Hello,

We sell kits for small indoor model aircraft and desk robots, and need our own position servo in the 3.7 g class to move control surfaces and light joints. We plan on 500,000 a year.

It drops into our existing trays: an opening of 20.5 x 9.2 mm, with two holes 25.83 mm apart on its long centre line for 1.7 mm screws. It may reach 15 mm below the mounting face, and 16 mm above it with an arm fitted. Keep it within 36 mm overall length and 10 mm width, because servos stand side by side. The target is 3.7 g without lead, arms and loose screws.

At 4.8 V it should hold 0.7 kg on a 10 mm arm (0.069 N m) at stall, and 0.078 N m at 6 V. A third of the rated load is what it normally keeps moving. Unloaded speed is 600 degrees a second at 4.8 V. Surfaces do get jammed: it must then go on holding the rated load without burning out, and never draw more than 0.5 A.

Supply and command come from a normal receiver: 4.8 to 6 V, and a pulse every 20 ms. 1.5 ms is centre; 0.5 and 2.5 ms are 90 degrees either way. It must not be able to turn much past that. The lead needs at least 130 mm and a three-way JR-type socket, 2.54 mm pitch, for 0.64 mm square pins.

Please include one-sided, two-sided and four-way arms for 0.8 mm wire links, offering lever lengths from 6 mm or less to at least 10 mm. Use is dry, so no waterproofing.

The factory is a plastics moulder with a hand assembly line. Its ordinary moulding tolerance is about 0.09 mm, and the line can't sort or hand-fit parts.

Regards

The designer's answer:

**What 0.7 kg on a 10 mm arm asks for**

The load is 0.7 x 9.81 = 6.9 N at 10 mm, or 0.069 N m. It is a stall load; normal work is a third of it, 0.023 N m. At 6 V the output must reach 0.078 N m, and that sizes the teeth.

The opening sizes the motor. With 1.05 mm walls, which ABS fills at this size, 9.2 mm leaves 7.1 mm inside. A 7 mm motor with 0.15 mm of seat play needs 7.15 mm, even with the case touching the tray. So the motor is 6 mm across, a bought coreless type giving 0.58 mN m at stall and 21,000 rpm free at 4.8 V. It draws 0.32 A stalled, so the winding is 15 ohms.

**Five meshes folded onto four lines**

The speed sets the ratio: 600 degrees a second is 100 rpm, so about 210:1. Five meshes of 10:33, 11:43, 11:33, 10:24 and 9:20 give 206:1. At 90% a mesh the output gets 0.58 mN m x 206.4 x 0.59 = 0.071 N m, and the motor bridge's voltage drop takes it to about 0.069.

Four equal meshes would lose less to friction. Each needs 3.8:1, which on 4.4 mm centres means 9:34 teeth of module 0.205. That pinion is about 1.5 mm across its roots, leaving 0.24 mm of rim round a 1.0 mm pin. The chosen last pinion, module 0.3, has 0.59 mm. Using the spare height for wider teeth would lower the stress but not thicken the rim.

Gears in a row don't fit either: the five centre distances add up to 20.45 mm, and the opening less two walls is 18.4 mm. So the train folds. Gears 2 and 4 share pin B, and gear 3 idles on the output's own line. Output and motor are then 11.65 mm apart, and the body is 20.0 x 8.75 mm.

**Teeth close to their limit**

The last wheel works at a radius of 3.03 mm, so its tooth force is 0.069 / 0.00303 = 23 N, or 25 N along the line of action. The meshed width there is 3.52 mm. With the whole load on one tooth's tip, the roots of the last three meshes bend at an estimated 50 to 54 MPa when rated and up to 61 at the peak. Acetal yields at 65. To get this width the gear stack starts in wells below the joint of the case.

Gears 1 to 4 and the output gear are acetal, which runs well on steel. The motor pinion is nylon, because it must stretch over a knurled shaft. Gears 1 and 2 mesh on both sides and can't shift on their pins, so the first two meshes carry their centre play in the teeth.

The factory's 0.09 mm is too coarse for the bores of gears 1 to 4. They are made on ground core pins and held to 0.01 mm, with 0.03 mm of play. This is the tightest demand on the tooling.

**One line for output, sensor and gear 3**

The controller needs the arm's angle. A potentiometer geared to the output would add its own tooth play to the reading, so it sits straight below and its flatted shaft presses into the output gear. The same hardened 1.0 mm shaft carries gear 3. A push on the arm passes down it into the floor of the potentiometer's pocket; a pull is taken by a 4.6 mm collar under the turret's roof.

The output's 3.9 mm journal runs directly in the ABS turret. Even with all of the tooth and arm force on it, the pressure is (25 + 7) / (3.9 x 0.85) = 10 MPa. A 4 x 7 x 2 mm ball bearing would fit with the turret about 1 mm higher, but adds about a quarter of a gram to a servo that is already heavy.

Pin B is a 1.0 mm hardened dowel. The 25 N acts 6 mm from its lower socket on a span of 7.9 mm and bends it at about 370 MPa; hardened steel yields above 1,500. Its upper ABS socket takes 25 x 6 / 7.9 = 19 N.

A lug on the output gear meets two ribs in the turret at 100 degrees each way. That is 10 degrees past the command range and inside the potentiometer's 210 degree track.

**A case in three layers**

The middle case lines up motor seat, potentiometer pocket and the pins' lower sockets. The top cover closes the gear room and carries the ears, the output's bearing and the pins' upper sockets. The bottom cover closes the electronics. All three are injection moulded in ABS, and every feature opens along the height, so no tool needs a side slide.

Two 1 x 15 mm screws on one diagonal pass from the bottom cover through the middle case and tap into the top cover. Pegs with crush ribs locate both covers on the other diagonal; the ribs take up the pegs' 0.15 mm of play, so nothing is fitted by hand.

At this volume the gears are moulded too, in three-plate tools. Three pin gates feed each acetal wheel evenly, sunk 0.2 mm so that their stubs touch nothing.

**Electronics in the space that is left**

A 10.75 x 6.7 mm two-sided board lies under the potentiometer and beside the motor. It carries a controller, a motor bridge and a 3.3 V regulator. The controller caps the motor at 5.4 V, so a 6 V supply gives the peak torque and no more, at 5.4 / 15 = 0.36 A.

After 1.5 s of stall the drive drops to 1.8 V, which is 0.12 A and 0.2 W. Friction now helps: holding 0.069 N m takes 0.069 / 206 x 0.59 = 0.20 mN m at the motor, and 1.8 V gives 0.22.

The lead's three 0.9 mm cores leave through a slot low in the end wall. A tongue of the middle case squeezes them by 0.2 mm, which keeps a tug off the solder. The motor's two wires leave by a notch in its end cap.

**Arms**

Four nylon arms go in the bag: a long and a short two-sided one, a cross and a single. They push onto a 20-tooth spline and are held by a 1.5 mm screw. Their holes lie from 5.0 to 11.6 mm out.

**Putting it together**

The pins go into the middle case, then the motor with its pinion from below and the potentiometer from above, both glued. The lead and motor wires are soldered to the board, which slides over the potentiometer's legs and is soldered there. Gears 2, 1, 3 and 4 drop in from above, the output gear is pressed onto the potentiometer's shaft, and all are greased. Top cover, bottom cover, two screws and two labels follow. For service the screws free the top cover, the output gear pulls off its shaft and gears 1 to 4 lift out; the labels cross only the lower seam.

**Check against the request**

- Opening 20.5 x 9.2 mm: met, 20.0 mm long and about 9.0 wide over the labels.
- Mounting holes: met, 25.83 mm apart and 1.9 across.
- Depth below the mounting face: met, 13.0 mm of 15.
- Height above it: met, 14.1 mm of 16, to the head of the arm's screw.
- Length and width: met, 32.2 mm of 36 and about 9.0 of 10 without an arm; an arm turned sideways reaches past the body.
- Mass 3.7 g: missed. The pieces add up to an estimated 4.1 g without lead and kit. The 4.0 g in the specification is the target plus 0.3 g for the socket, and will be exceeded too. The walls and wide gears cost the difference. Question to the buyer: is 4.1 g acceptable? If not, the case walls must be thinned to about 0.8 mm and the case glued instead of screwed, which saves an estimated 0.2 g each but closes the gears to service. The weight, the walls' filling and the glued seams must then be tested.
- Torque 0.069 and 0.078 N m: to be tested; it rests on 90% a mesh with nothing spare, and any less calls for a stronger motor.
- A third of the load kept moving: to be tested.
- Speed 600 degrees a second: to be tested. 21,000 / 206 gives 610, before friction. Drag of 10 / 610 = 1.6% of the stall torque uses that up, so a miss is likely: the motor needs a faster winding, since a lower ratio would cost torque. A 60 degree move with its start and stop is estimated at 0.11 to 0.12 s.
- Jammed surface: to be tested; the holding margin is about 10%, which some 25 degrees of warming in the winding uses up; if it gets that warm, the 1.8 V must rise. Teeth at 50 to 54 MPa and pin B's upper socket, at 19 / (1.0 x 0.8) = 24 MPa, also creep under a held load; how long they last has to be worked out.
- Current 0.5 A: met when jammed, 0.36 A; not shown in a sudden reversal, by calculation 0.47 A. Reversed at once from full speed, the motor's own voltage would add to the supply's: nearly (5.4 + 5.4) / 15 = 0.72 A. So the controller first shorts the motor through the bridge until its own voltage is under 1 V, which leaves (6 + 1) / 15 = 0.47 A. A 14 ohm winding would draw 0.5 A, and a faster winding has less resistance, so its tolerance must be agreed or the 1 V lowered; this and the longer stop are to be tested.
- Receiver's supply and pulse: to be tested with the controller's program.
- Travel: met, 90 degrees each way with stops at 100.
- Lead and socket: met, about 155 mm against 130.
- Arms: met, 5.0 to 11.6 mm, with 0.9 mm holes.
- 500,000 a year, no sorting or fitting: missed in the gears' end play and running fits, the rest to be tested. Crush ribs save hand fitting, but the bores' 0.01 mm and the gears' 0.04 mm of end play ask for much closer moulding than the ordinary 0.09 mm. So do the output's 0.04 mm of play in its turret and the 0.03 to 0.05 mm under the teeth's tips: the moulder must commit to closer sizes there, or these gaps must grow. One height that far off jams gear 1, which has 2 x 0.04 = 0.08 mm in all, so the end play must grow into the spare height; how far has to be worked out. The longest motor would clear a level floor by only 0.05 mm, and floor and seat can each be 0.09 mm off, so the floor, and with it the ledge under the can's rim, is sunk there by 2 x 0.09 - 0.05 = 0.13 mm. That leaves 0.92 mm of floor, and 0.82 mm where the ring in the bottom crosses it; how this fills is to be tested. The screw heads' recesses are 1.37 mm deep, which keeps 0.3 mm of plastic between the ledge and the one beside the motor; at 1.5 mm it would be 0.17 mm.

Weak spots that stay open: there is no clutch, so a blow on the arm can strip teeth, and endless cycling at stall torque will break them. The buyer must say whether that will do or the last gears must be metal, and heavier. The position loop may hunt with heavy, far-out loads, which needs testing; if it does, the controller's program must change.

The model that follows doesn't have the larger end play yet, and the running fits aren't settled. That holds up the moulds, and so do the buyer's answers, because thinner walls or metal gears would change them; the faster winding and the test of the reversal hold up delivery.

design.py (build123d, millimetres) builds the pieces and their assembly, and ends with product, the parts list, where each made piece names the folder of its shop programs. Its other words: bodies: what moves as one, the first standing still; joins: how the copies of a body hold; joints: a tree, each at 0 in the pose drawn; flexible: thin and springy; stops: copies that meet at the end of a range; couples: gears, screws, belts and cables; cables: drawn only; order: each copy with the way it comes from, and how far; show: about six seconds of the product at work; beside: lies by the product; yearly: how many are made in a year; spec: the ratings, loads, sizes and flows of such a product; drives: what moves each axis; tools: tool points with their payload. Part 1 of 2:

FILE: design.py
"""Sub-micro position servo, 3.7 g, with its lead, four horns and three screws."""
import math
from collections import namedtuple

from build123d import *


# ---------------------------------------------------------------- case
CASE_L, CASE_W = 20.0, 8.75
WALL = 1.05
DRAFT = 0.6  # degrees
CORNER_R, EDGE_R, INSIDE_R, LEAD_IN = 0.3, 0.15, 0.25, 0.1
SEAM_Z, DECK_Z, ROOF_Z = 4.8, 13.0, 17.4
EAR_SPAN, EAR_T, EAR_ARC = 32.2, 1.1, 3.5
MOUNT_PITCH, MOUNT_D = 25.83, 1.9
TURRET_D, TURRET_Z = 8.5, 22.0
SMALL_TURRET_D, SMALL_TURRET_Z, SMALL_TURRET_ROOF = 5.6, 20.1, 0.8
BOSS_A_D, BOSS_A_Z = 2.0, 18.1
BOSS_B_D, BOSS_B_Z = 2.2, 21.0
DIMPLE_X, DIMPLE_D, DIMPLE_DEPTH, PIP_D = 5.8, 3.5, 0.3, 1.2
RING_X, RING_D, RING_W, RING_DEPTH = 1.4, 6.8, 0.6, 0.1  # ring round the dimple in the bottom
CORNER_X, CORNER_Y = 8.7, 3.1
SCREW_CORNERS = [(CORNER_X, -CORNER_Y), (-CORNER_X, CORNER_Y)]
PEG_CORNERS = [(CORNER_X, CORNER_Y), (-CORNER_X, -CORNER_Y)]
CORNER_HOLE_D, PILOT_D = 1.15, 0.85
PEG_H = 1.2  # locating pegs on both covers; each centres in its corner hole on three crush ribs
TOP_POST_R, MIDDLE_POST_R, BOTTOM_POST_R = 1.1, 0.95, 1.3
HEAD_RECESS_R, HEAD_RECESS_H = 1.0, 1.37
SLOT_W, SLOT_PLAY, LEAD_PINCH = 3.0, 0.1, 0.2  # way out for the lead, and the tongue's grip on it
LABEL_L, LABEL_H, LABEL_T, LABEL_R = 15.0, 10.4, 0.1, 0.3
LABEL_X, LABEL_Z = 0.7, 7.55

# ---------------------------------------------------------------- gear train, 206:1
Toothing = namedtuple("Toothing", "teeth shift tip_d")
Mesh = namedtuple("Mesh", "module centres pinion wheel clearance")  # clearance: modules left under the mate's tip
SHARED_CENTRES = 4.4  # the last three meshes share the output line and pin B
# From the motor to the output. Gears 1 and 2 mesh on both sides and can't give way, so the first two meshes have their centre
# play in the teeth, with room for the pressed nylon pinion to grow
MESHES = [
    Mesh(0.15, 3.2, Toothing(10, 0.2, 1.85), Toothing(33, -0.6, 5.08), 0.35),
    Mesh(0.15, 4.05, Toothing(11, 0.25, 2.0), Toothing(43, -0.46, 6.65), 0.3),
    Mesh(0.2, SHARED_CENTRES, Toothing(11, 0.2, 2.65), Toothing(33, -0.25, 6.85), 0.15),
    Mesh(0.25, SHARED_CENTRES, Toothing(10, 0.4, 3.15), Toothing(24, 0.2, 6.6), 0.15),
    Mesh(0.3, SHARED_CENTRES, Toothing(9, 0.25, 3.4), Toothing(20, -0.11, 6.5), 0.15),
]
PRESSURE_ANGLE = 25  # degrees
OUTPUT_X = -5.6
PIN_B_X = OUTPUT_X + SHARED_CENTRES
PIN_A_X = PIN_B_X + MESHES[1].centres
MOTOR_X = PIN_A_X + MESHES[0].centres
PIN_A_D, PIN_A_L, PIN_A_Z = 0.8, 6.0, 11.05  # DIN 6325 hardened dowel, m6 in sockets of its nominal size
PIN_B_D, PIN_B_L, PIN_B_Z = 1.0, 10.0, 10.3  # the same
RUN_PLAY, PRESS = 0.03, 0.01  # bores from ground core pins, held to 0.01: play of a gear on its axle, interference of a hub
SEAT_PLAY, GLUE_PLAY = 0.15, 0.02  # round a trapped or ribbed part; in a glued pocket that locates
RIB_R, RIB_BITE = 0.2, 0.04  # crush ribs
END_PLAY, COLLAR_PLAY = 0.04, 0.08  # at each thrust face; over the output's collar
RIM_GAP, ROOM_GAP = 0.08, 0.15  # left between two wheels when both have floated toward each other; from a wheel to the case
PAD_A_Z, PAD_B_Z, THRUST_LAND = 11.6, 11.5, 0.3  # pads round the pins, sunk below the seam for the sake of wide teeth
KEEPER_R, KEEPER_NOSE_R, KEEPER_NOSE_H, KEEPER_ANGLE = 1.6, 1.15, 0.3, 160  # half collar over gear 1
WHEEL_T, GEAR_3_WHEEL_T, GEAR_4_WHEEL_T, OUTPUT_WHEEL_T = 0.8, 0.95, 1.85, 3.6
GEAR_2_Z = PAD_B_Z + END_PLAY
GEAR_3_Z = GEAR_2_Z + WHEEL_T + 3 * END_PLAY + RIM_GAP
GEAR_4_Z = GEAR_3_Z + GEAR_3_WHEEL_T + 3 * END_PLAY + COLLAR_PLAY + RIM_GAP
OUTPUT_Z = GEAR_4_Z + GEAR_4_WHEEL_T + END_PLAY + RIM_GAP
GEAR_1_TOP = GEAR_3_Z + WHEEL_T
GEAR_1_H = GEAR_1_TOP - END_PLAY - PAD_A_Z
GEAR_2_BOSS = 0.08  # gears 2 and 4 meet on plain bosses, which keep the fine teeth short enough to fill
GEAR_2_H = GEAR_3_Z + GEAR_3_WHEEL_T + GEAR_2_BOSS - GEAR_2_Z
GEAR_4_BOSS = GEAR_4_Z - END_PLAY - GEAR_2_Z - GEAR_2_H
GEAR_3_H = OUTPUT_Z - END_PLAY - GEAR_3_Z
GEAR_4_H = SMALL_TURRET_Z - SMALL_TURRET_ROOF - END_PLAY - GEAR_4_Z
MOTOR_PINION_Z, MOTOR_PINION_H = 11.5, 2.1
PINION_HUB_D, PINION_HUB_H = 2.2, 0.85  # a plain hub, through which the fine teeth fill
GATES, GATE_WELL_D, GATE_SINK, GATE_RIM = 3, 0.9, 0.2, 0.6  # wells that sink each wheel's gates, and their distance inside the roots

# ---------------------------------------------------------------- output
TRAVEL, STOP_AT = 90, 100  # degrees each way: the controller's range, and the hard stops
STALL_TORQUE, PEAK_TORQUE, RATED_ARM = 0.069, 0.078, 10.0  # N m at 4.8 V (0.7 kg on a 10 mm arm) and at 6 V
JOURNAL_D, JOURNAL_PLAY = 3.9, 0.04
COLLAR_D = 4.6  # wide enough to bear under the turret's roof at moulded tolerances
SPLINE_D, SPLINE_ROOT_D, SPLINE_TEETH, SPLINE_CHAMFER = 3.8, 3.35, 20, 0.35
NECK_Z, SPLINE_Z = 22.2, 24.7
HORN_PILOT_D, HORN_PILOT_DEPTH = 1.2, 4.6
LUG_R, LUG_H, LUG_ANGLE = 3.2, 1.35, 40  # end stop
STOP_R, STOP_H, STOP_ANGLE = 2.45, 1.35, 25  # ribs in the turret

# ---------------------------------------------------------------- motor, potentiometer, board
MOTOR_D, MOTOR_L, MOTOR_SHAFT_D, MOTOR_SHAFT_L = 6.0, 9.6, 0.8, 2.9  # ordered 9.8 to 10 long with its nose, drawn at the mean
MOTOR_NOSE_D, MOTOR_NOSE_H, MOTOR_CAP, MOTOR_BORE = 2.2, 0.3, 0.4, 8.0
END_CAP_D, END_CAP_H, WIRE_NOTCH_W = 5.4, 0.8, 2.0  # the motor's plastic end, and the notch where its wires leave
MOTOR_SINK = 0.13  # of the floor and ledge under the motor, so that the longest one fits at moulded tolerances
KNURL_D, KNURL_L, KNURL_TEETH = 0.87, 1.5, 10  # straight knurl, which cuts into the pinion
MOTOR_HOLE_D, MOTOR_GRIP, MOTOR_SLEEVE_D = 3.0, 2.7, 8.0
UNIT_PLAY = 0.01  # inside the motor and the potentiometer
SEAT_Z = 10.8  # the motor's front face
WELL_Z = PAD_B_Z - ROOM_GAP  # the floor under the gears
POT_Z = WELL_Z - ROOM_GAP  # the potentiometer's top face
ROOM_END_X = 2.9
POT_D, POT_H, POT_BUSH_D, POT_SHAFT_D, POT_FLAT, POT_KEY_L = 6.4, 2.6, 1.8, 1.0, 0.75, 2.8
POT_CORNER_R, POT_FLOOR, KEY_RIB_Y, KEY_PRESS = 0.5, 0.8, 0.2, 0.02
POT_LEG_X, POT_LEG_W, POT_LEG_T, POT_LEG_L = -2.25, 0.4, 0.2, 4.5
LEG_SLOT_W, LEG_SLOT_L = 1.0, 3.6
BOARD_X0, BOARD_X1, BOARD_W, BOARD_T, BOARD_R = -8.85, 1.9, 6.7, 0.8, 0.5
BOARD_PLAY = 0.06  # in its rebate
BOARD_NOTCH_R = MIDDLE_POST_R + BOARD_PLAY
RIB_XS, RIB_W, RIB_Y = (-7.75, 1.0), 0.8, 2.9  # ribs that trap the board
PAD_PITCH, PAD_HOLE_D = 1.27, 0.6
POT_PADS = [(OUTPUT_X + POT_LEG_X, k * PAD_PITCH) for k in (1, 0, -1)]
LEAD_PADS = [(-6.25, k * PAD_PITCH) for k in (1, 0, -1)]  # ground, plus, pulse
MOTOR_PADS = [(0.9 - k * PAD_PITCH, 2.37) for k in (0, 1)]

# ---------------------------------------------------------------- position loop
CENTRE_US, SWING_US, DEAD_BAND_US = 1500, 1000, 4  # the pulse at 0 degrees, and its change for the whole travel one way
DRIVE_VOLTS, HOLD_VOLTS = 5.4, 1.8  # the most that the motor gets (peak torque), and what it gets once it has stalled
STALL_SECONDS = 1.5  # at 4.8 V, before the drive folds back
REVERSE_VOLTS = 1.0  # back EMF to which the bridge shorts the motor down before it reverses
DEGREES_PER_VOLT_SECOND = 150  # output speed per volt of back EMF

# ---------------------------------------------------------------- kit
HUB_D, HUB_H, ARM_T, SOCKET_DEPTH = 5.4, 3.4, 1.2, 2.1
SPLINE_GRIP = 0.03  # a horn pushes on with about 20 N, and stays
HORN_HOLE_D, LINK_HOLE_D = 1.8, 0.9
LONG_HOLES, LONG_TIP_W = (6.7, 9.15, 11.6), 3.1
SHORT_HOLE, SHORT_W = 7.0, 3.3
CROSS_HOLE, CROSS_W = 6.4, 3.1
SINGLE_HOLE, SINGLE_W = 5.0, 3.0
CASE_SCREW = dict(d=1.0, length=15.0, pitch=0.3, head_d=1.9, head_h=0.8)
HORN_SCREW = dict(d=1.5, length=5.0, pitch=0.55, head_d=2.5, head_h=1.1)
MOUNT_SCREW = dict(d=1.7, length=7.0, pitch=0.75, head_d=2.7, head_h=1.3)
WASHER_D, WASHER_T = 3.6, 0.35
SCREW_POINT, SCREW_TIP, SCREW_CORE = 0.8, 0.2, 0.68  # length of the point, its tip and the thread's core, in diameters

# ---------------------------------------------------------------- lead; JR servo socket, 3 ways at 2.54 for 0.64 square pins
PLUG_L, PLUG_W, PLUG_T, PLUG_NOSE_T, PLUG_GRIP_L, PLUG_KEY = 13.8, 7.8, 2.8, 2.4, 4.8, 0.45
PLUG_PITCH, PLUG_PIN, PLUG_CAVITY, PLUG_FRONT = 2.54, 0.64, 1.8, 0.8
LATCH_X, LATCH_L, LATCH_W = 7.6, 2.5, 1.3
CONTACT_L, CONTACT_T = 10.0, 0.2
CORE_D, MOTOR_WIRE_D = 0.9, 0.4
LEAD_Z = WALL + CORE_D / 2

UP = (Align.CENTER, Align.CENTER, Align.MIN)
DOWN = (Align.CENTER, Align.CENTER, Align.MAX)


def level(z):
    return Plane.XY.offset(z)


def polar(radius, degrees):
    return radius * math.cos(math.radians(degrees)), radius * math.sin(math.radians(degrees))


def lean(height):
    """How far a drafted wall moves over that height."""
    return height * math.tan(math.radians(DRAFT))


def drafted(outline, start, end, radius=0.0):
    """The outline's faces extruded from height start to height end, narrowing by the mould's draft, with that radius round the far end."""
    prisms = []
    for face in outline.faces():
        with BuildPart(mode=Mode.PRIVATE) as prism:
            extrude(Pos(0, 0, start) * face, amount=end - start, dir=(0, 0, 1))
            draft(prism.faces().filter_by(Plane.XY, reverse=True), Plane((0, 0, start), z_dir=(0, 0, end - start)), DRAFT)
            if radius:
                fillet(prism.edges().group_by(Axis.Z)[-1 if end > start else 0], radius)
        prisms.append(prism.part)
    return prisms


def sharp_corners(sketch):
    """The vertices at which an outline kinks."""
    edges = sketch.edges()
    meeting = lambda v: [e.tangent_at(t) for e in edges for t in (0, 1) if (e @ t - Vector(v)).length < 1e-5]
    return [v for v in sketch.vertices() if Vector.cross(*meeting(v)).length > 0.01]


def rims(part, z, radius, centres):
    """The round edges of that radius at height z, about the given centres."""
    rounds = part.edges().filter_by(GeomType.CIRCLE).filter_by(lambda e: abs(e.radius - radius) < 0.02)
    return [e for e in rounds if any((e.arc_center - Vector(x, y, z)).length < 0.01 for x, y in centres)]


# ---------------------------------------------------------------- sketches
def corner_squares(radius):
    """Rounded squares that fill the four corners round the screw and peg holes."""
    side = 4 * radius
    with BuildSketch(mode=Mode.PRIVATE) as corners:
        with GridLocations(2 * (CORNER_X + radius), 2 * (CORNER_Y + radius), 2, 2):
            RectangleRounded(side, side, radius)
    return corners.sketch


def room_outline(post_r, wall=WALL, beside_motor=False):
    """The inside of a case part at its seam."""
    with BuildSketch(mode=Mode.PRIVATE) as room:
        Rectangle(CASE_L - 2 * wall, CASE_W - 2 * wall)
        with Locations(*SCREW_CORNERS, *PEG_CORNERS):
            Circle(post_r, mode=Mode.SUBTRACT)
        if beside_motor:
            with Locations((ROOM_END_X, 0)):
                Rectangle(CASE_L, CASE_L, align=(Align.MIN, Align.CENTER), mode=Mode.SUBTRACT)
            with Locations((MOTOR_X, 0)):
                Circle(MOTOR_SLEEVE_D / 2, mode=Mode.SUBTRACT)
        fillet(sharp_corners(room), INSIDE_R + LEAD_IN)
    return room.sketch


def room_for(gear):
    """The diameter that the case leaves free round a wheel or pinion."""
    return gear.tip_d + 2 * ROOM_GAP


def bay(x, gear):
    """The round room that a wheel or pinion needs."""
    with BuildSketch(mode=Mode.PRIVATE) as room:
        with Locations((x, 0)):
            Circle(room_for(gear) / 2)
    return room.sketch


def sector(inner, outer, start, end):
    with BuildSketch(mode=Mode.PRIVATE) as piece:
        with BuildLine():
            ThreePointArc(polar(outer, start), polar(outer, (start + end) / 2), polar(outer, end))
            Line(polar(outer, end), polar(inner, end))
            ThreePointArc(polar(inner, end), polar(inner, (start + end) / 2), polar(inner, start))
            Line(polar(inner, start), polar(outer, start))
        make_face()
    return piece.sketch


def root_radius(mesh, mate):
    return mesh.centres - mate.tip_d / 2 - mesh.clearance * mesh.module


def teeth_outline(mesh, gear, mate):
    """Involute spur teeth, the first on +x; each root is one arc, tangent to both flanks."""
    module, (teeth, shift, tip_d) = mesh.module, gear
    alpha = math.radians(PRESSURE_ANGLE)
    base, tip, root = module * teeth / 2 * math.cos(alpha), tip_d / 2, root_radius(mesh, mate)
    step = 360 / teeth

    def pressure(radius):
        return math.acos(min(base / radius, 1))

    def half(radius):
        """Half the angle that a tooth covers at that radius."""
        at_base = (math.pi / 2 + 2 * shift * math.tan(alpha)) / teeth + math.tan(alpha) - alpha
        return math.degrees(at_base - math.tan(pressure(radius)) + pressure(radius))

    def bottom(radius):
        """How deep the round root lies if it leaves the flanks at that radius."""
        gap = math.radians(step / 2 - half(radius))
        return radius * (math.cos(pressure(radius)) - math.sin(gap)) / math.cos(gap + pressure(radius))

    foot = min((root + k * module / 100 for k in range(100)), key=lambda radius: abs(bottom(radius) - root))
    start = max(base, foot)
    flank = [start + (tip - start) * (k / 4) ** 1.5 for k in range(5)]
    with BuildSketch(mode=Mode.PRIVATE) as outline:
        with BuildLine():
            for k in range(teeth):
                at = k * step
                for side in (-1, 1):
                    for radii in (flank[:3], flank[2:]) if gear is mesh.pinion else (flank[::2],):
                        ThreePointArc(*(polar(r, at + side * half(r)) for r in radii))
                    if foot < base:
                        Line(polar(foot, at + side * half(base)), polar(base, at + side * half(base)))
                Line(polar(tip, at - half(tip)), polar(tip, at + half(tip)))
                ThreePointArc(polar(foot, at + half(foot)), polar(root, at + step / 2), polar(foot, at + step - half(foot)))
        make_face()
    return outline.sketch


def gate_spots(mesh):
    """Where the wheel of that mesh is gated: in a ring on its web, clear of the thrust face and the teeth."""
    return [polar(root_radius(mesh, mesh.pinion) - GATE_RIM, k * 360 / GATES) for k in range(GATES)]


def pinion_outline(mesh):
    return teeth_outline(mesh, mesh.pinion, mesh.wheel)


def wheel_outline(mesh):
    return teeth_outline(mesh, mesh.wheel, mesh.pinion)


def serration(root_d, tip_d, teeth):
    """The spline of the output and of the horns' sockets, and the motor shaft's knurl."""
    tooth = [(root_d, -0.4), (tip_d, -0.1), (tip_d, 0.1), (root_d, 0.4)]
    with BuildSketch(mode=Mode.PRIVATE) as outline:
        Polygon(*(polar(d / 2, (k + part) * 360 / teeth) for k in range(teeth) for d, part in tooth), align=None)
    return outline.sketch


def pot_outline(grow=0.0):
    """The potentiometer's body: round, with a square end that keys it."""
    with BuildSketch(mode=Mode.PRIVATE) as outline:
        Circle(POT_D / 2 + grow)
        Rectangle(POT_D / 2 + grow, POT_D + 2 * grow, align=(Align.MIN, Align.CENTER))
        fillet(outline.vertices().group_by(Axis.X)[-1], POT_CORNER_R)
    return outline.sketch


def key_outline(grow=0.0):
    """The flatted end of the potentiometer's shaft."""
    with BuildSketch(mode=Mode.PRIVATE) as outline:
        Circle(POT_SHAFT_D / 2 + grow)
        with Locations((POT_FLAT - POT_SHAFT_D / 2 + grow, 0)):
            Rectangle(POT_SHAFT_D, 2 * POT_SHAFT_D, align=(Align.MIN, Align.CENTER), mode=Mode.SUBTRACT)
    return outline.sketch


def board_outline(grow=0.0):
    with BuildSketch(mode=Mode.PRIVATE) as outline:
        with Locations(((BOARD_X0 + BOARD_X1) / 2, 0)):
            Rectangle(BOARD_X1 - BOARD_X0 + 2 * grow, BOARD_W + 2 * grow)
        add(corner_squares(BOARD_NOTCH_R - grow), mode=Mode.SUBTRACT)
        fillet(outline.vertices().group_by(Axis.X)[-1], BOARD_R)
    return outline.sketch


def rib_outline():
    with BuildSketch(mode=Mode.PRIVATE) as ribs:
        reach = CASE_W / 2 - WALL / 2 - RIB_Y
        with Locations(*((x, side * (RIB_Y + reach / 2)) for x in RIB_XS for side in (-1, 1))):
            Rectangle(RIB_W, reach)
    return ribs.sketch


# ---------------------------------------------------------------- case; the three parts share the product's origin
def peg():
    """Stands on z = 0; its ribs reach the hole's size at the root and fade into the shank."""
    with BuildPart(mode=Mode.PRIVATE) as part:
        Cylinder((CORNER_HOLE_D - SEAT_PLAY) / 2, PEG_H, align=UP)
        chamfer(part.edges().group_by(Axis.Z)[-1], 2 * LEAD_IN)
        with PolarLocations(CORNER_HOLE_D / 2 - RIB_R, 3, start_angle=60):
            Cone(RIB_R, RIB_R / 2, PEG_H - 2 * LEAD_IN, align=UP)
    return part.part


def make_top_cover():
    ceiling, small_ceiling = ROOF_Z - WALL, SMALL_TURRET_Z - SMALL_TURRET_ROOF
    with BuildPart() as cover:
        with BuildSketch(level(DECK_Z)):
            Rectangle(CASE_L, CASE_W)
        extrude(amount=ROOF_Z - DECK_Z, taper=DRAFT)
        fillet(cover.edges().group_by(Axis.Z)[-1], EDGE_R)
        # mounting ears
        with BuildSketch(mode=Mode.PRIVATE) as ear_outline:
            with BuildLine():
                x, y = EAR_SPAN / 2 - EAR_ARC, CASE_W / 2
                for side in (-1, 1):
                    ThreePointArc((side * x, -y), (side * EAR_SPAN / 2, 0), (side * x, y))
                    Line((-x, side * y), (x, side * y))
            make_face()
        add(drafted(ear_outline.sketch, DECK_Z, DECK_Z + EAR_T))
        fillet(cover.edges().filter_by(Axis.Y).filter_by_position(Axis.Z, DECK_Z + EAR_T / 2, DECK_Z + 2 * EAR_T), INSIDE_R)
        # turrets and pin bosses
        for x, d, top in ((OUTPUT_X, TURRET_D, TURRET_Z), (PIN_B_X, SMALL_TURRET_D, SMALL_TURRET_Z),
                          (PIN_B_X, BOSS_B_D, BOSS_B_Z), (PIN_A_X, BOSS_A_D, BOSS_A_Z)):
            with BuildPart(level(ROOF_Z - WALL / 2)) as turret:
                with Locations((x, 0)):
                    height = top - ROOF_Z + WALL / 2
                    Cone(d / 2, d / 2 - lean(height), height, align=UP)
                fillet(turret.edges().group_by(Axis.Z)[-1], EDGE_R)
        # gear room
        add(drafted(room_outline(TOP_POST_R), DECK_Z, ceiling, EDGE_R), mode=Mode.SUBTRACT)
        for x, gear, top in ((OUTPUT_X, MESHES[2].wheel, GEAR_4_Z), (PIN_B_X, MESHES[3].wheel, OUTPUT_Z + ROOM_GAP),
                             (OUTPUT_X, MESHES[4].wheel, TURRET_Z - WALL), (PIN_B_X, MESHES[4].pinion, small_ceiling)):
            add(drafted(bay(x, gear), DECK_Z, top), mode=Mode.SUBTRACT)
        # stop ribs for the output's lug
        with BuildSketch(level(TURRET_Z - WALL)):
            with Locations((OUTPUT_X, 0)):
                free = 180 - STOP_AT - LUG_ANGLE / 2
                add(sector(STOP_R, (TURRET_D - WALL) / 2, free - STOP_ANGLE, free))
                add(sector(STOP_R, (TURRET_D - WALL) / 2, -free, STOP_ANGLE - free))
        extrude(amount=-STOP_H)
        # half collar that keeps gear 1 down and clears gear 4
        for radius, short in ((KEEPER_R, KEEPER_NOSE_H), (KEEPER_NOSE_R, 0)):
            with BuildSketch(level(ceiling)):
                with Locations((PIN_A_X, 0)):
                    add(sector(PIN_A_D / 2 + LEAD_IN, radius, -KEEPER_ANGLE / 2, KEEPER_ANGLE / 2))
            extrude(amount=GEAR_1_TOP + END_PLAY + short - ceiling)
        # dimple in the roof
        with Locations((DIMPLE_X, 0, ceiling)):
            Cone(DIMPLE_D / 2, DIMPLE_D / 2 + DIMPLE_DEPTH, DIMPLE_DEPTH, align=DOWN)
        with Locations((DIMPLE_X, 0, ROOF_Z)):
            Cone(DIMPLE_D / 2 - DIMPLE_DEPTH / 2, DIMPLE_D / 2, DIMPLE_DEPTH, align=DOWN, mode=Mode.SUBTRACT)
        with Locations((DIMPLE_X, 0, ROOF_Z - DIMPLE_DEPTH)):
            Cone(PIP_D / 2, PIP_D / 3, DIMPLE_DEPTH * 2 / 3, align=UP)
        # bearing of the output, mounting holes, pin sockets, screw pilots through the roof
        bore = (JOURNAL_D + JOURNAL_PLAY) / 2
        ears = [(side * MOUNT_PITCH / 2, 0) for side in (-1, 1)]
        with Locations((OUTPUT_X, 0, TURRET_Z)):
            Cylinder(bore, WALL, align=DOWN, mode=Mode.SUBTRACT)
        with Locations(*((x, y, DECK_Z) for x, y in ears)):
            Cylinder(MOUNT_D / 2, EAR_T, align=UP, mode=Mode.SUBTRACT)
        sockets = ((PIN_A_X, PIN_A_D, ceiling, PIN_A_Z + PIN_A_L), (PIN_B_X, PIN_B_D, small_ceiling, PIN_B_Z + PIN_B_L))
        for x, d, mouth, tip in sockets:
            with Locations((x, 0, mouth)):
                Cylinder(d / 2, tip + SEAT_PLAY - mouth, align=UP, mode=Mode.SUBTRACT)
                Cone(d / 2 + LEAD_IN, d / 2, LEAD_IN, align=UP, mode=Mode.SUBTRACT)
        with Locations(*((x, y, DECK_Z) for x, y in SCREW_CORNERS)):
            Cylinder(PILOT_D / 2, ROOF_Z - DECK_Z, align=UP, mode=Mode.SUBTRACT)
        with Locations(*((x, y, DECK_Z) for x, y in PEG_CORNERS)):
            add(peg(), rotation=(180, 0, 0))
        mouths = ((TURRET_Z, bore, [(OUTPUT_X, 0)]), (TURRET_Z - WALL, bore, [(OUTPUT_X, 0)]),
                  (DECK_Z + EAR_T, MOUNT_D / 2, ears), (DECK_Z, PILOT_D / 2, SCREW_CORNERS))
        for mouth in mouths:
            chamfer(rims(cover, *mouth), LEAD_IN)
    return cover.part


def make_middle_case():
    ledge_z, under_z, floor_z = POT_Z - POT_H, WELL_Z - WALL, SEAT_Z + WALL
    corners = SCREW_CORNERS + PEG_CORNERS
    with BuildPart() as case:
        with BuildSketch(mode=Mode.PRIVATE) as rim:
            RectangleRounded(CASE_L, CASE_W, CORNER_R)
        add(drafted(rim.sketch, SEAM_Z, DECK_Z))
        # room and rebate for the board
        add(drafted(room_outline(MIDDLE_POST_R, beside_motor=True), SEAM_Z, under_z, INSIDE_R), mode=Mode.SUBTRACT)
        with BuildSketch(level(SEAM_Z)):
            add(board_outline(BOARD_PLAY))
        extrude(amount=BOARD_T + SEAT_PLAY, mode=Mode.SUBTRACT)
        add(drafted(rib_outline(), under_z, SEAM_Z + BOARD_T + SEAT_PLAY))
        # gear room, with wells for the wheels of gears 3 and 2 and the pinion of gear 1
        add(drafted(room_outline(TOP_POST_R, WALL + lean(DECK_Z - SEAM_Z)), DECK_Z, floor_z), mode=Mode.SUBTRACT)
        for x, gear, z in ((OUTPUT_X, MESHES[2].wheel, GEAR_3_Z - ROOM_GAP), (PIN_B_X, MESHES[1].wheel, WELL_Z), (PIN_A_X, MESHES[1].pinion, WELL_Z)):
            add(drafted(bay(x, gear), DECK_Z, z), mode=Mode.SUBTRACT)
        # keyed pocket of the potentiometer, whose floor takes the push of a horn and passes the legs
        with BuildSketch(mode=Mode.PRIVATE) as block:
            with Locations(((WALL - CASE_L) / 2, 0)):
                Rectangle(CASE_L / 2 + OUTPUT_X + (POT_D + WALL) / 2, CASE_W - WALL, align=(Align.MIN, Align.CENTER))
        add(drafted(block.sketch, under_z, ledge_z - WALL))
        with Locations((PIN_B_X, 0, under_z)):
            Cylinder(BOSS_B_D / 2, under_z - PIN_B_Z + WALL, align=DOWN)
        with BuildSketch(level(ledge_z)):
            with Locations((OUTPUT_X, 0)):
                add(pot_outline(GLUE_PLAY / 2))
        extrude(amount=POT_H, mode=Mode.SUBTRACT)
        add(drafted(Pos(OUTPUT_X, 0) * pot_outline(SEAT_PLAY / 2), DECK_Z, POT_Z), mode=Mode.SUBTRACT)
        with BuildSketch(level(ledge_z)):
            with Locations(POT_PADS[1]):
                SlotOverall(LEG_SLOT_L, LEG_SLOT_W, rotation=90)
        extrude(amount=-WALL, mode=Mode.SUBTRACT)
        # seat of the motor: three crush ribs centre it while the glue sets
        seat = (MOTOR_D + SEAT_PLAY) / 2
        with Locations((MOTOR_X, 0, SEAM_Z)):
            Cone(seat + lean(SEAT_Z - SEAM_Z), seat, SEAT_Z - SEAM_Z, align=UP, mode=Mode.SUBTRACT)
        with Locations((MOTOR_X, 0, SEAT_Z)):
            with PolarLocations(MOTOR_D / 2 - RIB_BITE + RIB_R, 3, start_angle=60):
                Cylinder(RIB_R, MOTOR_GRIP, align=DOWN)
            Cylinder(MOTOR_HOLE_D / 2, WALL, align=UP, mode=Mode.SUBTRACT)
        # thrust pads and the pins' sockets
        for x, d, z, pad_z in ((PIN_A_X, PIN_A_D, PIN_A_Z, PAD_A_Z), (PIN_B_X, PIN_B_D, PIN_B_Z, PAD_B_Z)):
            with Locations((x, 0, pad_z)):
                Cylinder(d / 2 + THRUST_LAND, pad_z - WELL_Z, align=DOWN)
                Cylinder(d / 2, pad_z - z, align=DOWN, mode=Mode.SUBTRACT)
            chamfer(rims(case, pad_z, d / 2, [(x, 0)]), LEAD_IN / 2)
        # flat on the pad of pin A, where the teeth of gear 2 pass
        with Locations((PIN_B_X + MESHES[1].wheel.tip_d / 2 + RIM_GAP, 0, WELL_Z)):
            Box(THRUST_LAND, PIN_A_D, PAD_A_Z - WELL_Z, align=(Align.MAX, Align.CENTER, Align.MIN), mode=Mode.SUBTRACT)
        # corner holes for screws and pegs, cored from both ends
        half = (DECK_Z - SEAM_Z) / 2
        with Locations(*((x, y, SEAM_Z + half) for x, y in corners)):
            Cone(CORNER_HOLE_D / 2 - lean(half), CORNER_HOLE_D / 2, half, align=UP, mode=Mode.SUBTRACT)
            Cone(CORNER_HOLE_D / 2, CORNER_HOLE_D / 2 - lean(half), half, align=DOWN, mode=Mode.SUBTRACT)
        # tongue that closes the bottom cover's slot on the lead
        with BuildSketch(mode=Mode.PRIVATE) as tongue:
            with Locations(((WALL - CASE_L) / 2, 0)):
                Rectangle(WALL, SLOT_W - 2 * SLOT_PLAY)
        add(drafted(tongue.sketch, SEAM_Z, WALL + CORE_D - LEAD_PINCH))
    return case.part


def make_bottom_cover():
    with BuildPart() as cover:
        with BuildSketch(mode=Mode.PRIVATE) as rim:
            RectangleRounded(CASE_L, CASE_W, CORNER_R)
        add(drafted(rim.sketch, SEAM_Z, 0))
        fillet(cover.edges().group_by(Axis.Z)[0], EDGE_R)
        # tray, with the ribs that carry the board
        with BuildPart(mode=Mode.SUBTRACT):
            add(drafted(room_outline(BOTTOM_POST_R), SEAM_Z, WALL, INSIDE_R))
            add(drafted(rib_outline(), WALL, SEAM_Z), mode=Mode.SUBTRACT)
        # bays for the motor's can and, sunk into the floor, for its end cap
        for d, z in ((MOTOR_D, SEAT_Z - MOTOR_L + END_CAP_H - 2 * LEAD_IN), (END_CAP_D, WALL)):
            radius, depth = (d + SEAT_PLAY) / 2, SEAM_Z - z + MOTOR_SINK
            with Locations((MOTOR_X, 0, SEAM_Z)):
                Cone(radius, radius + lean(depth), depth, align=DOWN, mode=Mode.SUBTRACT)
        # ring and dimple in the bottom
        with Locations((RING_X, 0)):
            Cone(RING_D / 2, RING_D / 2 - RING_DEPTH, RING_DEPTH, align=UP, mode=Mode.SUBTRACT)
            Cone(RING_D / 2 - RING_W, RING_D / 2 - RING_W + RING_DEPTH, RING_DEPTH, align=UP)
            Cone(DIMPLE_D / 2, DIMPLE_D / 2 - RING_DEPTH, RING_DEPTH, align=UP, mode=Mode.SUBTRACT)
            Cone(PIP_D / 3, PIP_D / 2, RING_DEPTH, align=UP)
        # slot for the lead
        with BuildSketch(mode=Mode.PRIVATE) as slot:
            with Locations((-CASE_L / 2, 0)):
                Rectangle(4 * WALL, SLOT_W)
        add(drafted(slot.sketch, SEAM_Z, WALL), mode=Mode.SUBTRACT)
        # screw holes with their corner recesses, and pegs
        with BuildSketch(mode=Mode.PRIVATE) as recesses:
            with Locations(*((x + math.copysign(HEAD_RECESS_R, x), y + math.copysign(HEAD_RECESS_R, y)) for x, y in SCREW_CORNERS)):
                RectangleRounded(4 * HEAD_RECESS_R, 4 * HEAD_RECESS_R, HEAD_RECESS_R)
        add(drafted(recesses.sketch, 0, HEAD_RECESS_H), mode=Mode.SUBTRACT)
        with Locations(*SCREW_CORNERS):
            Cylinder(CORNER_HOLE_D / 2, SEAM_Z, align=UP, mode=Mode.SUBTRACT)
        with Locations(*((x, y, SEAM_Z) for x, y in PEG_CORNERS)):
            add(peg())
    return cover.part


def make_label():
    with BuildPart() as label:
        with BuildSketch():
            RectangleRounded(LABEL_L, LABEL_H, LABEL_R)
        extrude(amount=LABEL_T)
    return label.part


# ---------------------------------------------------------------- gears; the wheel's outer face lies on z = 0
def make_motor_pinion():
    bore = (MOTOR_SHAFT_D - PRESS) / 2
    with BuildPart() as pinion:
        extrude(pinion_outline(MESHES[0]), amount=MOTOR_PINION_H)
        Cylinder(PINION_HUB_D / 2, PINION_HUB_H, align=UP)
        Cylinder(bore, MOTOR_PINION_H, align=UP, mode=Mode.SUBTRACT)
        chamfer(rims(pinion, 0, bore, [(0, 0)]), LEAD_IN)
    return pinion.part


def compound_gear(number, wheel_t, height, axle_d, boss_below=0.0, boss_above=0.0):
    """The wheel of one mesh with the pinion of the next."""
    bore = (axle_d + RUN_PLAY) / 2
    with BuildPart() as gear:
        extrude(wheel_outline(MESHES[number - 1]), amount=wheel_t)
        with BuildSketch(level(wheel_t)):
            add(pinion_outline(MESHES[number]))
        extrude(amount=height - wheel_t - boss_above)
        with Locations((0, 0, -boss_below)):
            if boss_below or boss_above:
                Cylinder(axle_d / 2 + THRUST_LAND, boss_below + height, align=UP)
            Cylinder(bore, boss_below + height, align=UP, mode=Mode.SUBTRACT)
        chamfer(rims(gear, -boss_below, bore, [(0, 0)]), LEAD_IN)
        with Locations(*gate_spots(MESHES[number - 1])):
            Cone(GATE_WELL_D / 2, (GATE_WELL_D - GATE_SINK) / 2, GATE_SINK, align=UP, mode=Mode.SUBTRACT)
    return gear.part


def make_gear_1():
    return compound_gear(1, WHEEL_T, GEAR_1_H, PIN_A_D)


def make_gear_2():
    return compound_gear(2, WHEEL_T, GEAR_2_H, PIN_B_D, boss_above=GEAR_2_BOSS)


def make_gear_3():
    return compound_gear(3, GEAR_3_WHEEL_T, GEAR_3_H, POT_SHAFT_D)


def make_gear_4():
    return compound_gear(4, GEAR_4_WHEEL_T, GEAR_4_H, PIN_B_D, boss_below=GEAR_4_BOSS)


def make_output_gear():
    shoulder, neck, tip = TURRET_Z - WALL - COLLAR_PLAY - OUTPUT_Z, NECK_Z - OUTPUT_Z, SPLINE_Z - OUTPUT_Z
    with BuildPart() as gear:
        extrude(wheel_outline(MESHES[4]), amount=OUTPUT_WHEEL_T)
        with Locations((0, 0, OUTPUT_WHEEL_T)):
            Cylinder(COLLAR_D / 2, shoulder - OUTPUT_WHEEL_T, align=UP)
        with Locations((0, 0, shoulder)):
            Cylinder(JOURNAL_D / 2, neck - shoulder, align=UP)
        with BuildSketch(level(OUTPUT_WHEEL_T)):
            add(sector(JOURNAL_D / 2, LUG_R, 180 - LUG_ANGLE / 2, 180 + LUG_ANGLE / 2))
        extrude(amount=LUG_H)
        with BuildSketch(level(neck)):
            add(serration(SPLINE_ROOT_D, SPLINE_D, SPLINE_TEETH))
        extrude(amount=tip - neck)
        with BuildSketch(Plane.XZ):
            r = SPLINE_D / 2
            Polygon((r - SPLINE_CHAMFER, tip), (r + SPLINE_CHAMFER, tip - 2 * SPLINE_CHAMFER), (r + SPLINE_CHAMFER, tip), align=None)
        revolve(axis=Axis.Z, mode=Mode.SUBTRACT)
        # pilot for the horn screw
        with Locations((0, 0, tip)):
            Cylinder(HORN_PILOT_D / 2, HORN_PILOT_DEPTH, align=DOWN, mode=Mode.SUBTRACT)
        chamfer(rims(gear, tip, HORN_PILOT_D / 2, [(0, 0)]), 2 * LEAD_IN)
        # keyed socket, whose floor stops on the end of the potentiometer's shaft; two crush ribs on its flat take up the play
        with BuildSketch():
            add(key_outline(-KEY_PRESS / 2))
            with Locations((POT_FLAT - POT_SHAFT_D / 2 - RIB_BITE + RIB_R, 0)):
                with GridLocations(0, 2 * KEY_RIB_Y, 1, 2):
                    Circle(RIB_R, mode=Mode.SUBTRACT)
        extrude(amount=POT_KEY_L, mode=Mode.SUBTRACT)
        Cone(POT_SHAFT_D / 2 + LEAD_IN, POT_FLAT - POT_SHAFT_D / 2 - LEAD_IN, 4 * LEAD_IN, align=UP, mode=Mode.SUBTRACT)
        with Locations(*gate_spots(MESHES[4])):
            Cone(GATE_WELL_D / 2, (GATE_WELL_D - GATE_SINK) / 2, GATE_SINK, align=UP, mode=Mode.SUBTRACT)
    return gear.part


# ---------------------------------------------------------------- horns; the outer face lies on z = 0
def horn(angles, holes, root_w, tip_w):
    with BuildPart() as part:
        with BuildSketch():
            with BuildSketch(mode=Mode.PRIVATE) as arm:
                slope = math.degrees(math.asin((root_w - tip_w) / 2 / holes[-1]))
                (rx, ry), (tx, ty) = polar(root_w / 2, 90 - slope), polar(tip_w / 2, 90 - slope)
                Polygon((rx, -ry), (holes[-1] + tx, -ty), (holes[-1] + tx, ty), (rx, ry), align=None)
                with Locations((holes[-1], 0)):
                    Circle(tip_w / 2)
            Circle(HUB_D / 2)
            for angle in angles:
                add(arm.sketch, rotation=angle)
        extrude(amount=ARM_T)
        with BuildSketch(level(ARM_T)):
            Circle(HUB_D / 2)
        extrude(amount=HUB_H - ARM_T, taper=DRAFT)
        fillet(part.edges().group_by(Axis.Z)[-1], EDGE_R)
        with BuildSketch(level(HUB_H)):
            add(serration(SPLINE_ROOT_D - SPLINE_GRIP, SPLINE_D - SPLINE_GRIP, SPLINE_TEETH))
        extrude(amount=-SOCKET_DEPTH, mode=Mode.SUBTRACT)
        with Locations((0, 0, HUB_H)):
            Cone(SPLINE_ROOT_D / 2 - LEAD_IN, SPLINE_D / 2 + LEAD_IN, SPLINE_CHAMFER, align=DOWN, mode=Mode.SUBTRACT)
        Cylinder(HORN_HOLE_D / 2, HUB_H, align=UP, mode=Mode.SUBTRACT)
        with Locations(*(polar(r, angle) for angle in angles for r in holes)):
            Cylinder(LINK_HOLE_D / 2, ARM_T, align=UP, mode=Mode.SUBTRACT)
    return part.part


def make_long_horn():
    return horn((0, 180), LONG_HOLES, HUB_D, LONG_TIP_W)


def make_short_horn():
    return horn((0, 180), (SHORT_HOLE,), SHORT_W, SHORT_W)


def make_cross_horn():
    return horn((0, 90, 180, 270), (CROSS_HOLE,), CROSS_W, CROSS_W)


def make_single_horn():
    return horn((0,), (SINGLE_HOLE,), SINGLE_W, SINGLE_W)


# ---------------------------------------------------------------- board
def make_control_board():
    with BuildPart() as board:
        with BuildSketch():
            add(board_outline())
            with Locations(*POT_PADS, *LEAD_PADS, *MOTOR_PADS):
                Circle(PAD_HOLE_D / 2, mode=Mode.SUBTRACT)
        extrude(amount=BOARD_T)
    return board.part


# ---------------------------------------------------------------- bought parts
def make_motor_can():
    with BuildPart() as can:
        Cylinder(MOTOR_D / 2, MOTOR_L - END_CAP_H, align=DOWN)
        fillet(can.edges().group_by(Axis.Z)[-1], MOTOR_CAP)
        with Locations((0, 0, -MOTOR_L)):
            Cylinder(END_CAP_D / 2, END_CAP_H, align=UP)
        Cylinder(MOTOR_NOSE_D / 2, MOTOR_NOSE_H, align=UP)
        with Locations((-MOTOR_D / 2, 0, -MOTOR_L)):
            Box(2 * END_CAP_H, WIRE_NOTCH_W, END_CAP_H, align=UP, mode=Mode.SUBTRACT)
        with Locations((0, 0, MOTOR_NOSE_H)):
            Hole((MOTOR_SHAFT_D + UNIT_PLAY) / 2, MOTOR_NOSE_H + MOTOR_BORE)
    return can.part


def make_motor_shaft():
    with BuildPart() as shaft:
        with Locations((0, 0, MOTOR_SHAFT_L)):
            Cylinder(MOTOR_SHAFT_D / 2, MOTOR_SHAFT_L + MOTOR_BORE - UNIT_PLAY, align=DOWN)
        chamfer(shaft.edges().group_by(Axis.Z)[-1], LEAD_IN)
        with BuildSketch(level(MOTOR_SHAFT_L - 3 * LEAD_IN)):
            add(serration(2 * MOTOR_SHAFT_D - KNURL_D, KNURL_D, KNURL_TEETH))
        extrude(amount=-KNURL_L)
    return shaft.part


def make_potentiometer():
    """Body, bush and three legs; the body's top face lies on z = 0."""
    bush = GEAR_3_Z - END_PLAY - POT_Z
    with BuildPart() as pot:
        extrude(pot_outline(), amount=-POT_H)
        chamfer(pot.edges().group_by(Axis.Z)[0], 3 * LEAD_IN)
        Cylinder(POT_BUSH_D / 2, bush, align=UP)
        chamfer(pot.edges().group_by(Axis.Z)[-1], LEAD_IN)
        with Locations((0, 0, bush)):
            Hole((POT_SHAFT_D + UNIT_PLAY) / 2, bush + POT_H - POT_FLOOR)
        with Locations(*((x - OUTPUT_X, y, -POT_H) for x, y in POT_PADS)):
            Box(POT_LEG_T, POT_LEG_W, POT_LEG_L, align=DOWN)
    return pot.part


def make_potentiometer_shaft():
    foot, shoulder = POT_FLOOR + UNIT_PLAY - POT_H, OUTPUT_Z - POT_Z
    with BuildPart() as shaft:
        with Locations((0, 0, foot)):
            Cylinder(POT_SHAFT_D / 2, shoulder - foot, align=UP)
        with BuildSketch(level(shoulder)):
            add(key_outline())
        extrude(amount=POT_KEY_L)
        chamfer(shaft.edges().group_by(Axis.Z)[-1], LEAD_IN)
    return shaft.part


def dowel(d, length):
    with BuildPart() as pin:
        Cylinder(d / 2, length, align=UP)
        chamfer(pin.edges().filter_by(GeomType.CIRCLE), d / 10)
    return pin.part


def make_pin_a():
    return dowel(PIN_A_D, PIN_A_L)


def make_pin_b():
    return dowel(PIN_B_D, PIN_B_L)


def tapping_screw(d, length, pitch, head_d, head_h, washer_d=0.0, threaded=False):
    """Pan head with a cross recess; the head bears on z = 0."""
    with BuildPart() as screw:
        Cylinder(d / 2, length - SCREW_POINT * d, align=DOWN)
        with Locations((0, 0, -length)):
            Cone(SCREW_TIP * d / 2, d / 2, SCREW_POINT * d, align=UP)
        if threaded:
            core, crest = SCREW_CORE * d / 2, 0.52 * d
            with BuildPart(mode=Mode.PRIVATE) as groove:
                with BuildSketch(Plane.XZ):
                    Polygon((core, -0.2 * pitch), (crest, -0.45 * pitch), (crest, 0.45 * pitch), (core, 0.2 * pitch), align=None)
                sweep(path=Helix(pitch, pitch, core, mode=Mode.PRIVATE), is_frenet=True)
            for turn in range(2, int(length / pitch) + 1):
                with Locations((0, 0, -turn * pitch)):
                    add(groove.part, mode=Mode.SUBTRACT)
        Cylinder(head_d / 2, head_h, align=UP)
        fillet(screw.edges().group_by(Axis.Z)[-1], head_h / 2)
        if washer_d:
            Cylinder(washer_d / 2, WASHER_T, align=UP)
        for plane in (Plane.XZ, Plane.YZ):
            with BuildSketch(plane):
                Polygon((-0.1 * head_d, 0.2 * head_h), (0.1 * head_d, 0.2 * head_h), (0.32 * head_d, head_h), (-0.32 * head_d, head_h), align=None)
            extrude(amount=0.08 * head_d, both=True, mode=Mode.SUBTRACT)
    return screw.part


def make_case_screw():
    return tapping_screw(**CASE_SCREW)


def make_horn_screw():
    return tapping_screw(**HORN_SCREW, threaded=True)


def make_mounting_screw():
    return tapping_screw(**MOUNT_SCREW, washer_d=WASHER_D, threaded=True)


def make_socket_housing():
    """The lead enters at x = 0; the keyed face looks along +z."""
    ways = [k * PLUG_PITCH for k in (-1, 0, 1)]
    with BuildPart() as housing:
        with Locations((0, 0, -PLUG_NOSE_T / 2)):
            Box(PLUG_L, PLUG_W, PLUG_NOSE_T, align=(Align.MIN, Align.CENTER, Align.MIN))
            chamfer(housing.edges().filter_by(Axis.X).group_by(Axis.Z)[-1], PLUG_KEY)
            Box(PLUG_GRIP_L, PLUG_W, PLUG_T, align=(Align.MIN, Align.CENTER, Align.MIN))
        with Locations(*((0, y) for y in ways)):
            Box(PLUG_L - PLUG_FRONT, PLUG_CAVITY, PLUG_CAVITY, align=(Align.MIN, Align.CENTER, Align.CENTER), mode=Mode.SUBTRACT)
        with BuildSketch(Plane.YZ.offset(PLUG_L)):
            with Locations(*((y, 0) for y in ways)):
                Rectangle(2.2 * PLUG_PIN, 2.2 * PLUG_PIN)
        extrude(amount=-PLUG_FRONT, taper=20, mode=Mode.SUBTRACT)
        # windows of the contacts' latches
        with Locations(*((LATCH_X, y, -PLUG_NOSE_T / 2) for y in ways)):
            Box(LATCH_L, LATCH_W, PLUG_NOSE_T, mode=Mode.SUBTRACT)
    return housing.part

def make_socket_contact():
    with BuildPart() as contact:
        with BuildSketch(Plane.YZ):
            Rectangle(PLUG_CAVITY, PLUG_CAVITY)
            Rectangle(PLUG_CAVITY - 2 * CONTACT_T, PLUG_CAVITY - 2 * CONTACT_T, mode=Mode.SUBTRACT)
        extrude(amount=CONTACT_L)
    return contact.part


# ---------------------------------------------------------------- places
def meshed(mesh, wheel_turn, toward):
    """The turn of a pinion that lies that way from its wheel, so that the teeth interlock."""
    pinion, wheel = MESHES[mesh].pinion.teeth, MESHES[mesh].wheel.teeth
    return toward + 180 - 180 / pinion - (wheel_turn - toward) * wheel / pinion


GEAR_4_TURN = meshed(4, 0, 0)
GEAR_3_TURN = meshed(3, GEAR_4_TURN, 180)
GEAR_2_TURN = meshed(2, GEAR_3_TURN, 0)
GEAR_1_TURN = meshed(1, GEAR_2_TURN, 0)
MOTOR_TURN = meshed(0, GEAR_1_TURN, 0)
LABEL_PLACE = Pos(0, lean(LABEL_Z - SEAM_Z) - CASE_W / 2, LABEL_Z) * Rot(90 - DRAFT, 0, 0)
PLUG_PLACE = Pos(-22.05, -9.75, 3.95) * Rot(0, 0, 6) * Rot(0, -18.5, 0) * Rot(107, 0, 0)
CONTACT_X = PLUG_L - PLUG_FRONT - CONTACT_L


def lying(x, y, heading, rim_d, screw):
    tilt = math.atan((rim_d - screw["d"]) / 2 / (screw["length"] - SCREW_POINT * screw["d"]))
    return Pos(x, y, rim_d / 2 * math.cos(tilt)) * Rot(0, 0, heading) * Rot(0, math.degrees(tilt) - 90, 0)


# The lead's red core after it leaves the case: x, y, z, and the ribbon's roll (0: flat, black core on the right; 90: black on top)
LEAD_WAY = [(-11.9, -1.6, 1.4, 45), (-11.8, -4.3, 1.4, 90), (-9.2, -5.9, 1.3, 110), (-3.9, -6.0, 1.25, 120), (3.5, -6.3, 1.25, 120),
            (7.8, -6.3, 1.3, 120), (10.4, -5.0, 1.9, 100), (11.8, -2.2, 3.0, 90), (12.3, 2.0, 4.0, 85), (11.5, 9.5, 4.4, 80),
            (6.4, 16.1, 4.0, 70), (-0.9, 19.8, 3.5, 65), (-6.5, 22.3, 3.3, 70), (-9.8, 23.7, 3.2, 75), (-17.2, 23.7, 3.0, 80),
            (-24.3, 26.9, 2.7, 70), (-30.5, 29.1, 2.4, 70), (-34.3, 28.0, 2.2, 75), (-38.0, 25.4, 2.0, 70), (-39.4, 22.2, 1.9, 65),
            (-40.4, 15.2, 1.6, 30), (-40.7, 9.2, 1.4, -10), (-41.5, 4.0, 1.35, -40), (-41.8, -0.2, 1.35, -55), (-40.9, -4.8, 1.4, -65),
            (-39.8, -9.1, 1.4, -80), (-38.2, -11.5, 1.4, -120), (-35.4, -12.0, 1.5, -160), (-30.7, -11.9, 2.0, -215),
            (-27.6, -10.9, 2.6, -250), (-25.2, -10.4, 3.1, -270)]


def lead_core(k):
    """One core from its pad to its contact: k is 1 for black, 0 for red, -1 for white."""
    x, y = LEAD_PADS[1 - k]
    bend = 3 * CORE_D
    way = [(Vector(x, y, SEAM_Z), Vector(0, 0, -1)), (Vector(x, y, LEAD_Z + bend), Vector(0, 0, -1)),
           (Vector(x - bend, k * CORE_D, LEAD_Z), Vector(-1, 0, 0)), (Vector(-CASE_L / 2, k * CORE_D, LEAD_Z), Vector(-1, 0, 0))]
    plug = Plane(PLUG_PLACE)
    middle = [Vector(-CASE_L / 2, 0, LEAD_Z), *(Vector(row[:3]) for row in LEAD_WAY), plug.origin]
    for before, here, after, row in zip(middle, middle[1:], middle[2:], LEAD_WAY):
        along = ((here - before).normalized() + (after - here).normalized()).normalized()
        right = along.cross(Vector(0, 0, 1)).normalized()
        across, up = polar(k * CORE_D, row[3])
        way.append((here + right * across + right.cross(along) * up, along))
    way += [(plug.from_local_coords((depth, k * PLUG_PITCH, 0)), plug.x_dir) for depth in (0, CONTACT_X + 1)]
    return [["frame", [round(v, 2) for v in point], [round(v, 3) for v in along]] for point, along in way]


def motor_wire(k):
    """From the notch in the motor's end cap, along the floor and up to its pad."""
    x, y = MOTOR_PADS[k]
    bend, low = 3 * MOTOR_WIRE_D, SEAT_Z - MOTOR_L + END_CAP_H / 2
    lane = y - 2 * bend - k * 1.5 * MOTOR_WIRE_D
    way = [((MOTOR_X - MOTOR_D / 2 + END_CAP_H, lane, low), [-1, 0, 0]), ((x + bend, lane, low), [-1, 0, 0]),
           ((x, y - bend, low), [0, 1, 0]), ((x, y, low + bend), [0, 0, 1]), ((x, y, SEAM_Z), [0, 0, 1])]
    return [["frame", [round(v, 2) for v in point], along] for point, along in way]


if __name__ == "__main__":
    label, case_screw, mounting_screw, contact = make_label(), make_case_screw(), make_mounting_screw(), make_socket_contact()
    assembly = Compound(children=[
        Location() * make_middle_case(),  # Middle case-1
        Location() * make_top_cover(),  # Top cover-1
        Location() * make_bottom_cover(),  # Bottom cover-1
        *[Pos(x, y, HEAD_RECESS_H) * Rot(180, 0, 0) * case_screw for x, y in SCREW_CORNERS],  # Case screw
        *[Pos(LABEL_X, 0) * Rot(0, 0, turn) * LABEL_PLACE * label for turn in (0, 180)],  # Label
        Pos(PIN_A_X, 0, PIN_A_Z) * make_pin_a(),  # Pin A-1
        Pos(PIN_B_X, 0, PIN_B_Z) * make_pin_b(),  # Pin B-1
        Pos(MOTOR_X, 0, SEAT_Z) * make_motor_can(),  # Motor can-1
        Pos(MOTOR_X, 0, SEAT_Z) * make_motor_shaft(),  # Motor shaft-1
        Pos(MOTOR_X, 0, MOTOR_PINION_Z) * Rot(0, 0, MOTOR_TURN) * make_motor_pinion(),  # Motor pinion-1
        Pos(PIN_A_X, 0, GEAR_1_TOP) * Rot(0, 0, GEAR_1_TURN) * Rot(180, 0, 0) * make_gear_1(),  # Gear 1-1
        Pos(PIN_B_X, 0, GEAR_2_Z) * Rot(0, 0, GEAR_2_TURN) * make_gear_2(),  # Gear 2-1
        Pos(OUTPUT_X, 0, GEAR_3_Z) * Rot(0, 0, GEAR_3_TURN) * make_gear_3(),  # Gear 3-1
        Pos(PIN_B_X, 0, GEAR_4_Z) * Rot(0, 0, GEAR_4_TURN) * make_gear_4(),  # Gear 4-1
        Pos(OUTPUT_X, 0, OUTPUT_Z) * make_output_gear(),  # Output gear-1
        Pos(OUTPUT_X, 0, POT_Z) * make_potentiometer(),  # Potentiometer-1
        Pos(OUTPUT_X, 0, POT_Z) * make_potentiometer_shaft(),  # Potentiometer shaft-1
        Pos(0, 0, SEAM_Z) * make_control_board(),  # Control board-1
        PLUG_PLACE * make_socket_housing(),  # Socket housing-1
        *[PLUG_PLACE * Pos(CONTACT_X, k * PLUG_PITCH) * contact for k in (1, 0, -1)],  # Socket contact
        Pos(-2.6, -15.85) * Rot(0, 0, 4) * make_long_horn(),  # Long horn-1
        Pos(4.2, -20.7) * Rot(0, 0, 12) * make_short_horn(),  # Short horn-1
        Pos(-17.8, -19.85) * Rot(0, 0, -2.5) * make_cross_horn(),  # Cross horn-1
        Pos(-7.35, -21.45) * Rot(0, 0, -102) * make_single_horn(),  # Single horn-1
        lying(8.9, -26.0, 193, WASHER_D, MOUNT_SCREW) * mounting_screw,  # Mounting screw-1
        lying(-4.7, -27.9, 38, WASHER_D, MOUNT_SCREW) * mounting_screw,  # Mounting screw-2
        lying(-12.9, -27.1, 80, HORN_SCREW["head_d"], HORN_SCREW) * make_horn_screw(),  # Horn screw-1
    ])


# ---------------------------------------------------------------- product
def moulded(folder, material, finish):
    return {"folder": folder, "material": material, "finish": finish}


def self_tapping(head, screw, finish):
    return {"bought": f"self-tapping {head} head screw {screw['d']:g} x {screw['length']:g}", "material": "steel", "finish": finish}


def hardened_dowel(d, length):
    return {"bought": f"hardened dowel pin {d:g} m6 x {length:g}, steel, DIN 6325", "material": "bearing steel 100Cr6", "finish": "steel"}


def spindle(name, x, z):
    return {"name": name, "type": "hinge", "on": "frame", "moves": name, "at": [x, 0, z], "axis": [0, 0, 1]}


def geared(mesh, follows, drive, pinion, wheel):
    return {"follows": follows, "drive": drive, "ratio": -MESHES[mesh].wheel.teeth / MESHES[mesh].pinion.teeth, "between": [pinion, wheel]}


BLUE, WHITE = "clear #0a7fd8 plastic", "white plastic"
MOTOR = "coreless motor 6 x 10, knurled shaft 0.8, 4.8 V, 0.32 A and 0.58 mN m stalled, 21000 rpm"
POT = "servo potentiometer 5k linear, 6.4 mm, 210 deg, hardened shaft 1.0 with a flat, on a thrust pivot for 50 N"
SOCKET = "JR servo socket, 3 ways at 2.54, with crimp contacts 3 A"
CASE_THREAD = {"male": True, "d": CASE_SCREW["d"], "pitch": -CASE_SCREW["pitch"], "from": [0, 0, 0], "to": [0, 0, -CASE_SCREW["length"]]}
FROM_ABOVE, FROM_BELOW = [0, 0, 1], [0, 0, -1]
KIT = ["Long horn-1", "Short horn-1", "Cross horn-1", "Single horn-1", "Mounting screw-1", "Mounting screw-2", "Horn screw-1"]
CONTACTS = ["Socket contact-1", "Socket contact-2", "Socket contact-3"]

product = {
    "name": "Micro servo 3.7 g",
    "yearly": 500000,
    "pieces": {
        "Top cover": moulded("top_cover", "ABS", BLUE),
        "Middle case": moulded("middle_case", "ABS", BLUE),
        "Bottom cover": moulded("bottom_cover", "ABS", BLUE),
        "Motor pinion": moulded("motor_pinion", "PA6", WHITE),
        "Gear 1": moulded("gear_1", "acetal (POM)", WHITE),
        "Gear 2": moulded("gear_2", "acetal (POM)", WHITE),
        "Gear 3": moulded("gear_3", "acetal (POM)", WHITE),
        "Gear 4": moulded("gear_4", "acetal (POM)", WHITE),
        "Output gear": moulded("output_gear", "acetal (POM)", WHITE),
        "Long horn": moulded("long_horn", "PA6", WHITE),
        "Short horn": moulded("short_horn", "PA6", WHITE),
        "Cross horn": moulded("cross_horn", "PA6", WHITE),
        "Single horn": moulded("single_horn", "PA6", WHITE),
        "Label": {"folder": "label", "material": "PET", "finish": "black plastic", "flexible": True},
        "Control board": {"folder": "control_board", "material": "FR4"},
        "Motor can": {"bought": MOTOR, "material": "steel, nickel plated", "finish": "nickel", "grams": 1.15},
        "Motor shaft": {"bought": MOTOR, "material": "stainless steel", "finish": "steel", "grams": 0.05},
        "Potentiometer": {"bought": POT, "material": "PBT", "finish": "black plastic", "grams": 0.2},
        "Potentiometer shaft": {"bought": POT, "material": "stainless steel 420", "finish": "steel", "grams": 0.05},
        "Pin A": hardened_dowel(PIN_A_D, PIN_A_L),
        "Pin B": hardened_dowel(PIN_B_D, PIN_B_L),
        "Case screw": {**self_tapping("pan", CASE_SCREW, "nickel"), "threads": [CASE_THREAD]},
        "Mounting screw": self_tapping("washer", MOUNT_SCREW, "nickel"),
        "Horn screw": self_tapping("pan", HORN_SCREW, "blackened steel"),
        "Socket housing": {"bought": SOCKET, "material": "PA6", "finish": "black plastic", "grams": 0.15},
        "Socket contact": {"bought": SOCKET, "material": "phosphor bronze", "finish": "brass", "grams": 0.05},
    },
    "bodies": {
        "frame": ["Middle case-1"],
        "output": ["Output gear-1", "Potentiometer shaft-1"],
        "gear 4": ["Gear 4-1"],
        "gear 3": ["Gear 3-1"],
        "gear 2": ["Gear 2-1"],
        "gear 1": ["Gear 1-1"],
        "rotor": ["Motor shaft-1", "Motor pinion-1"],
    },
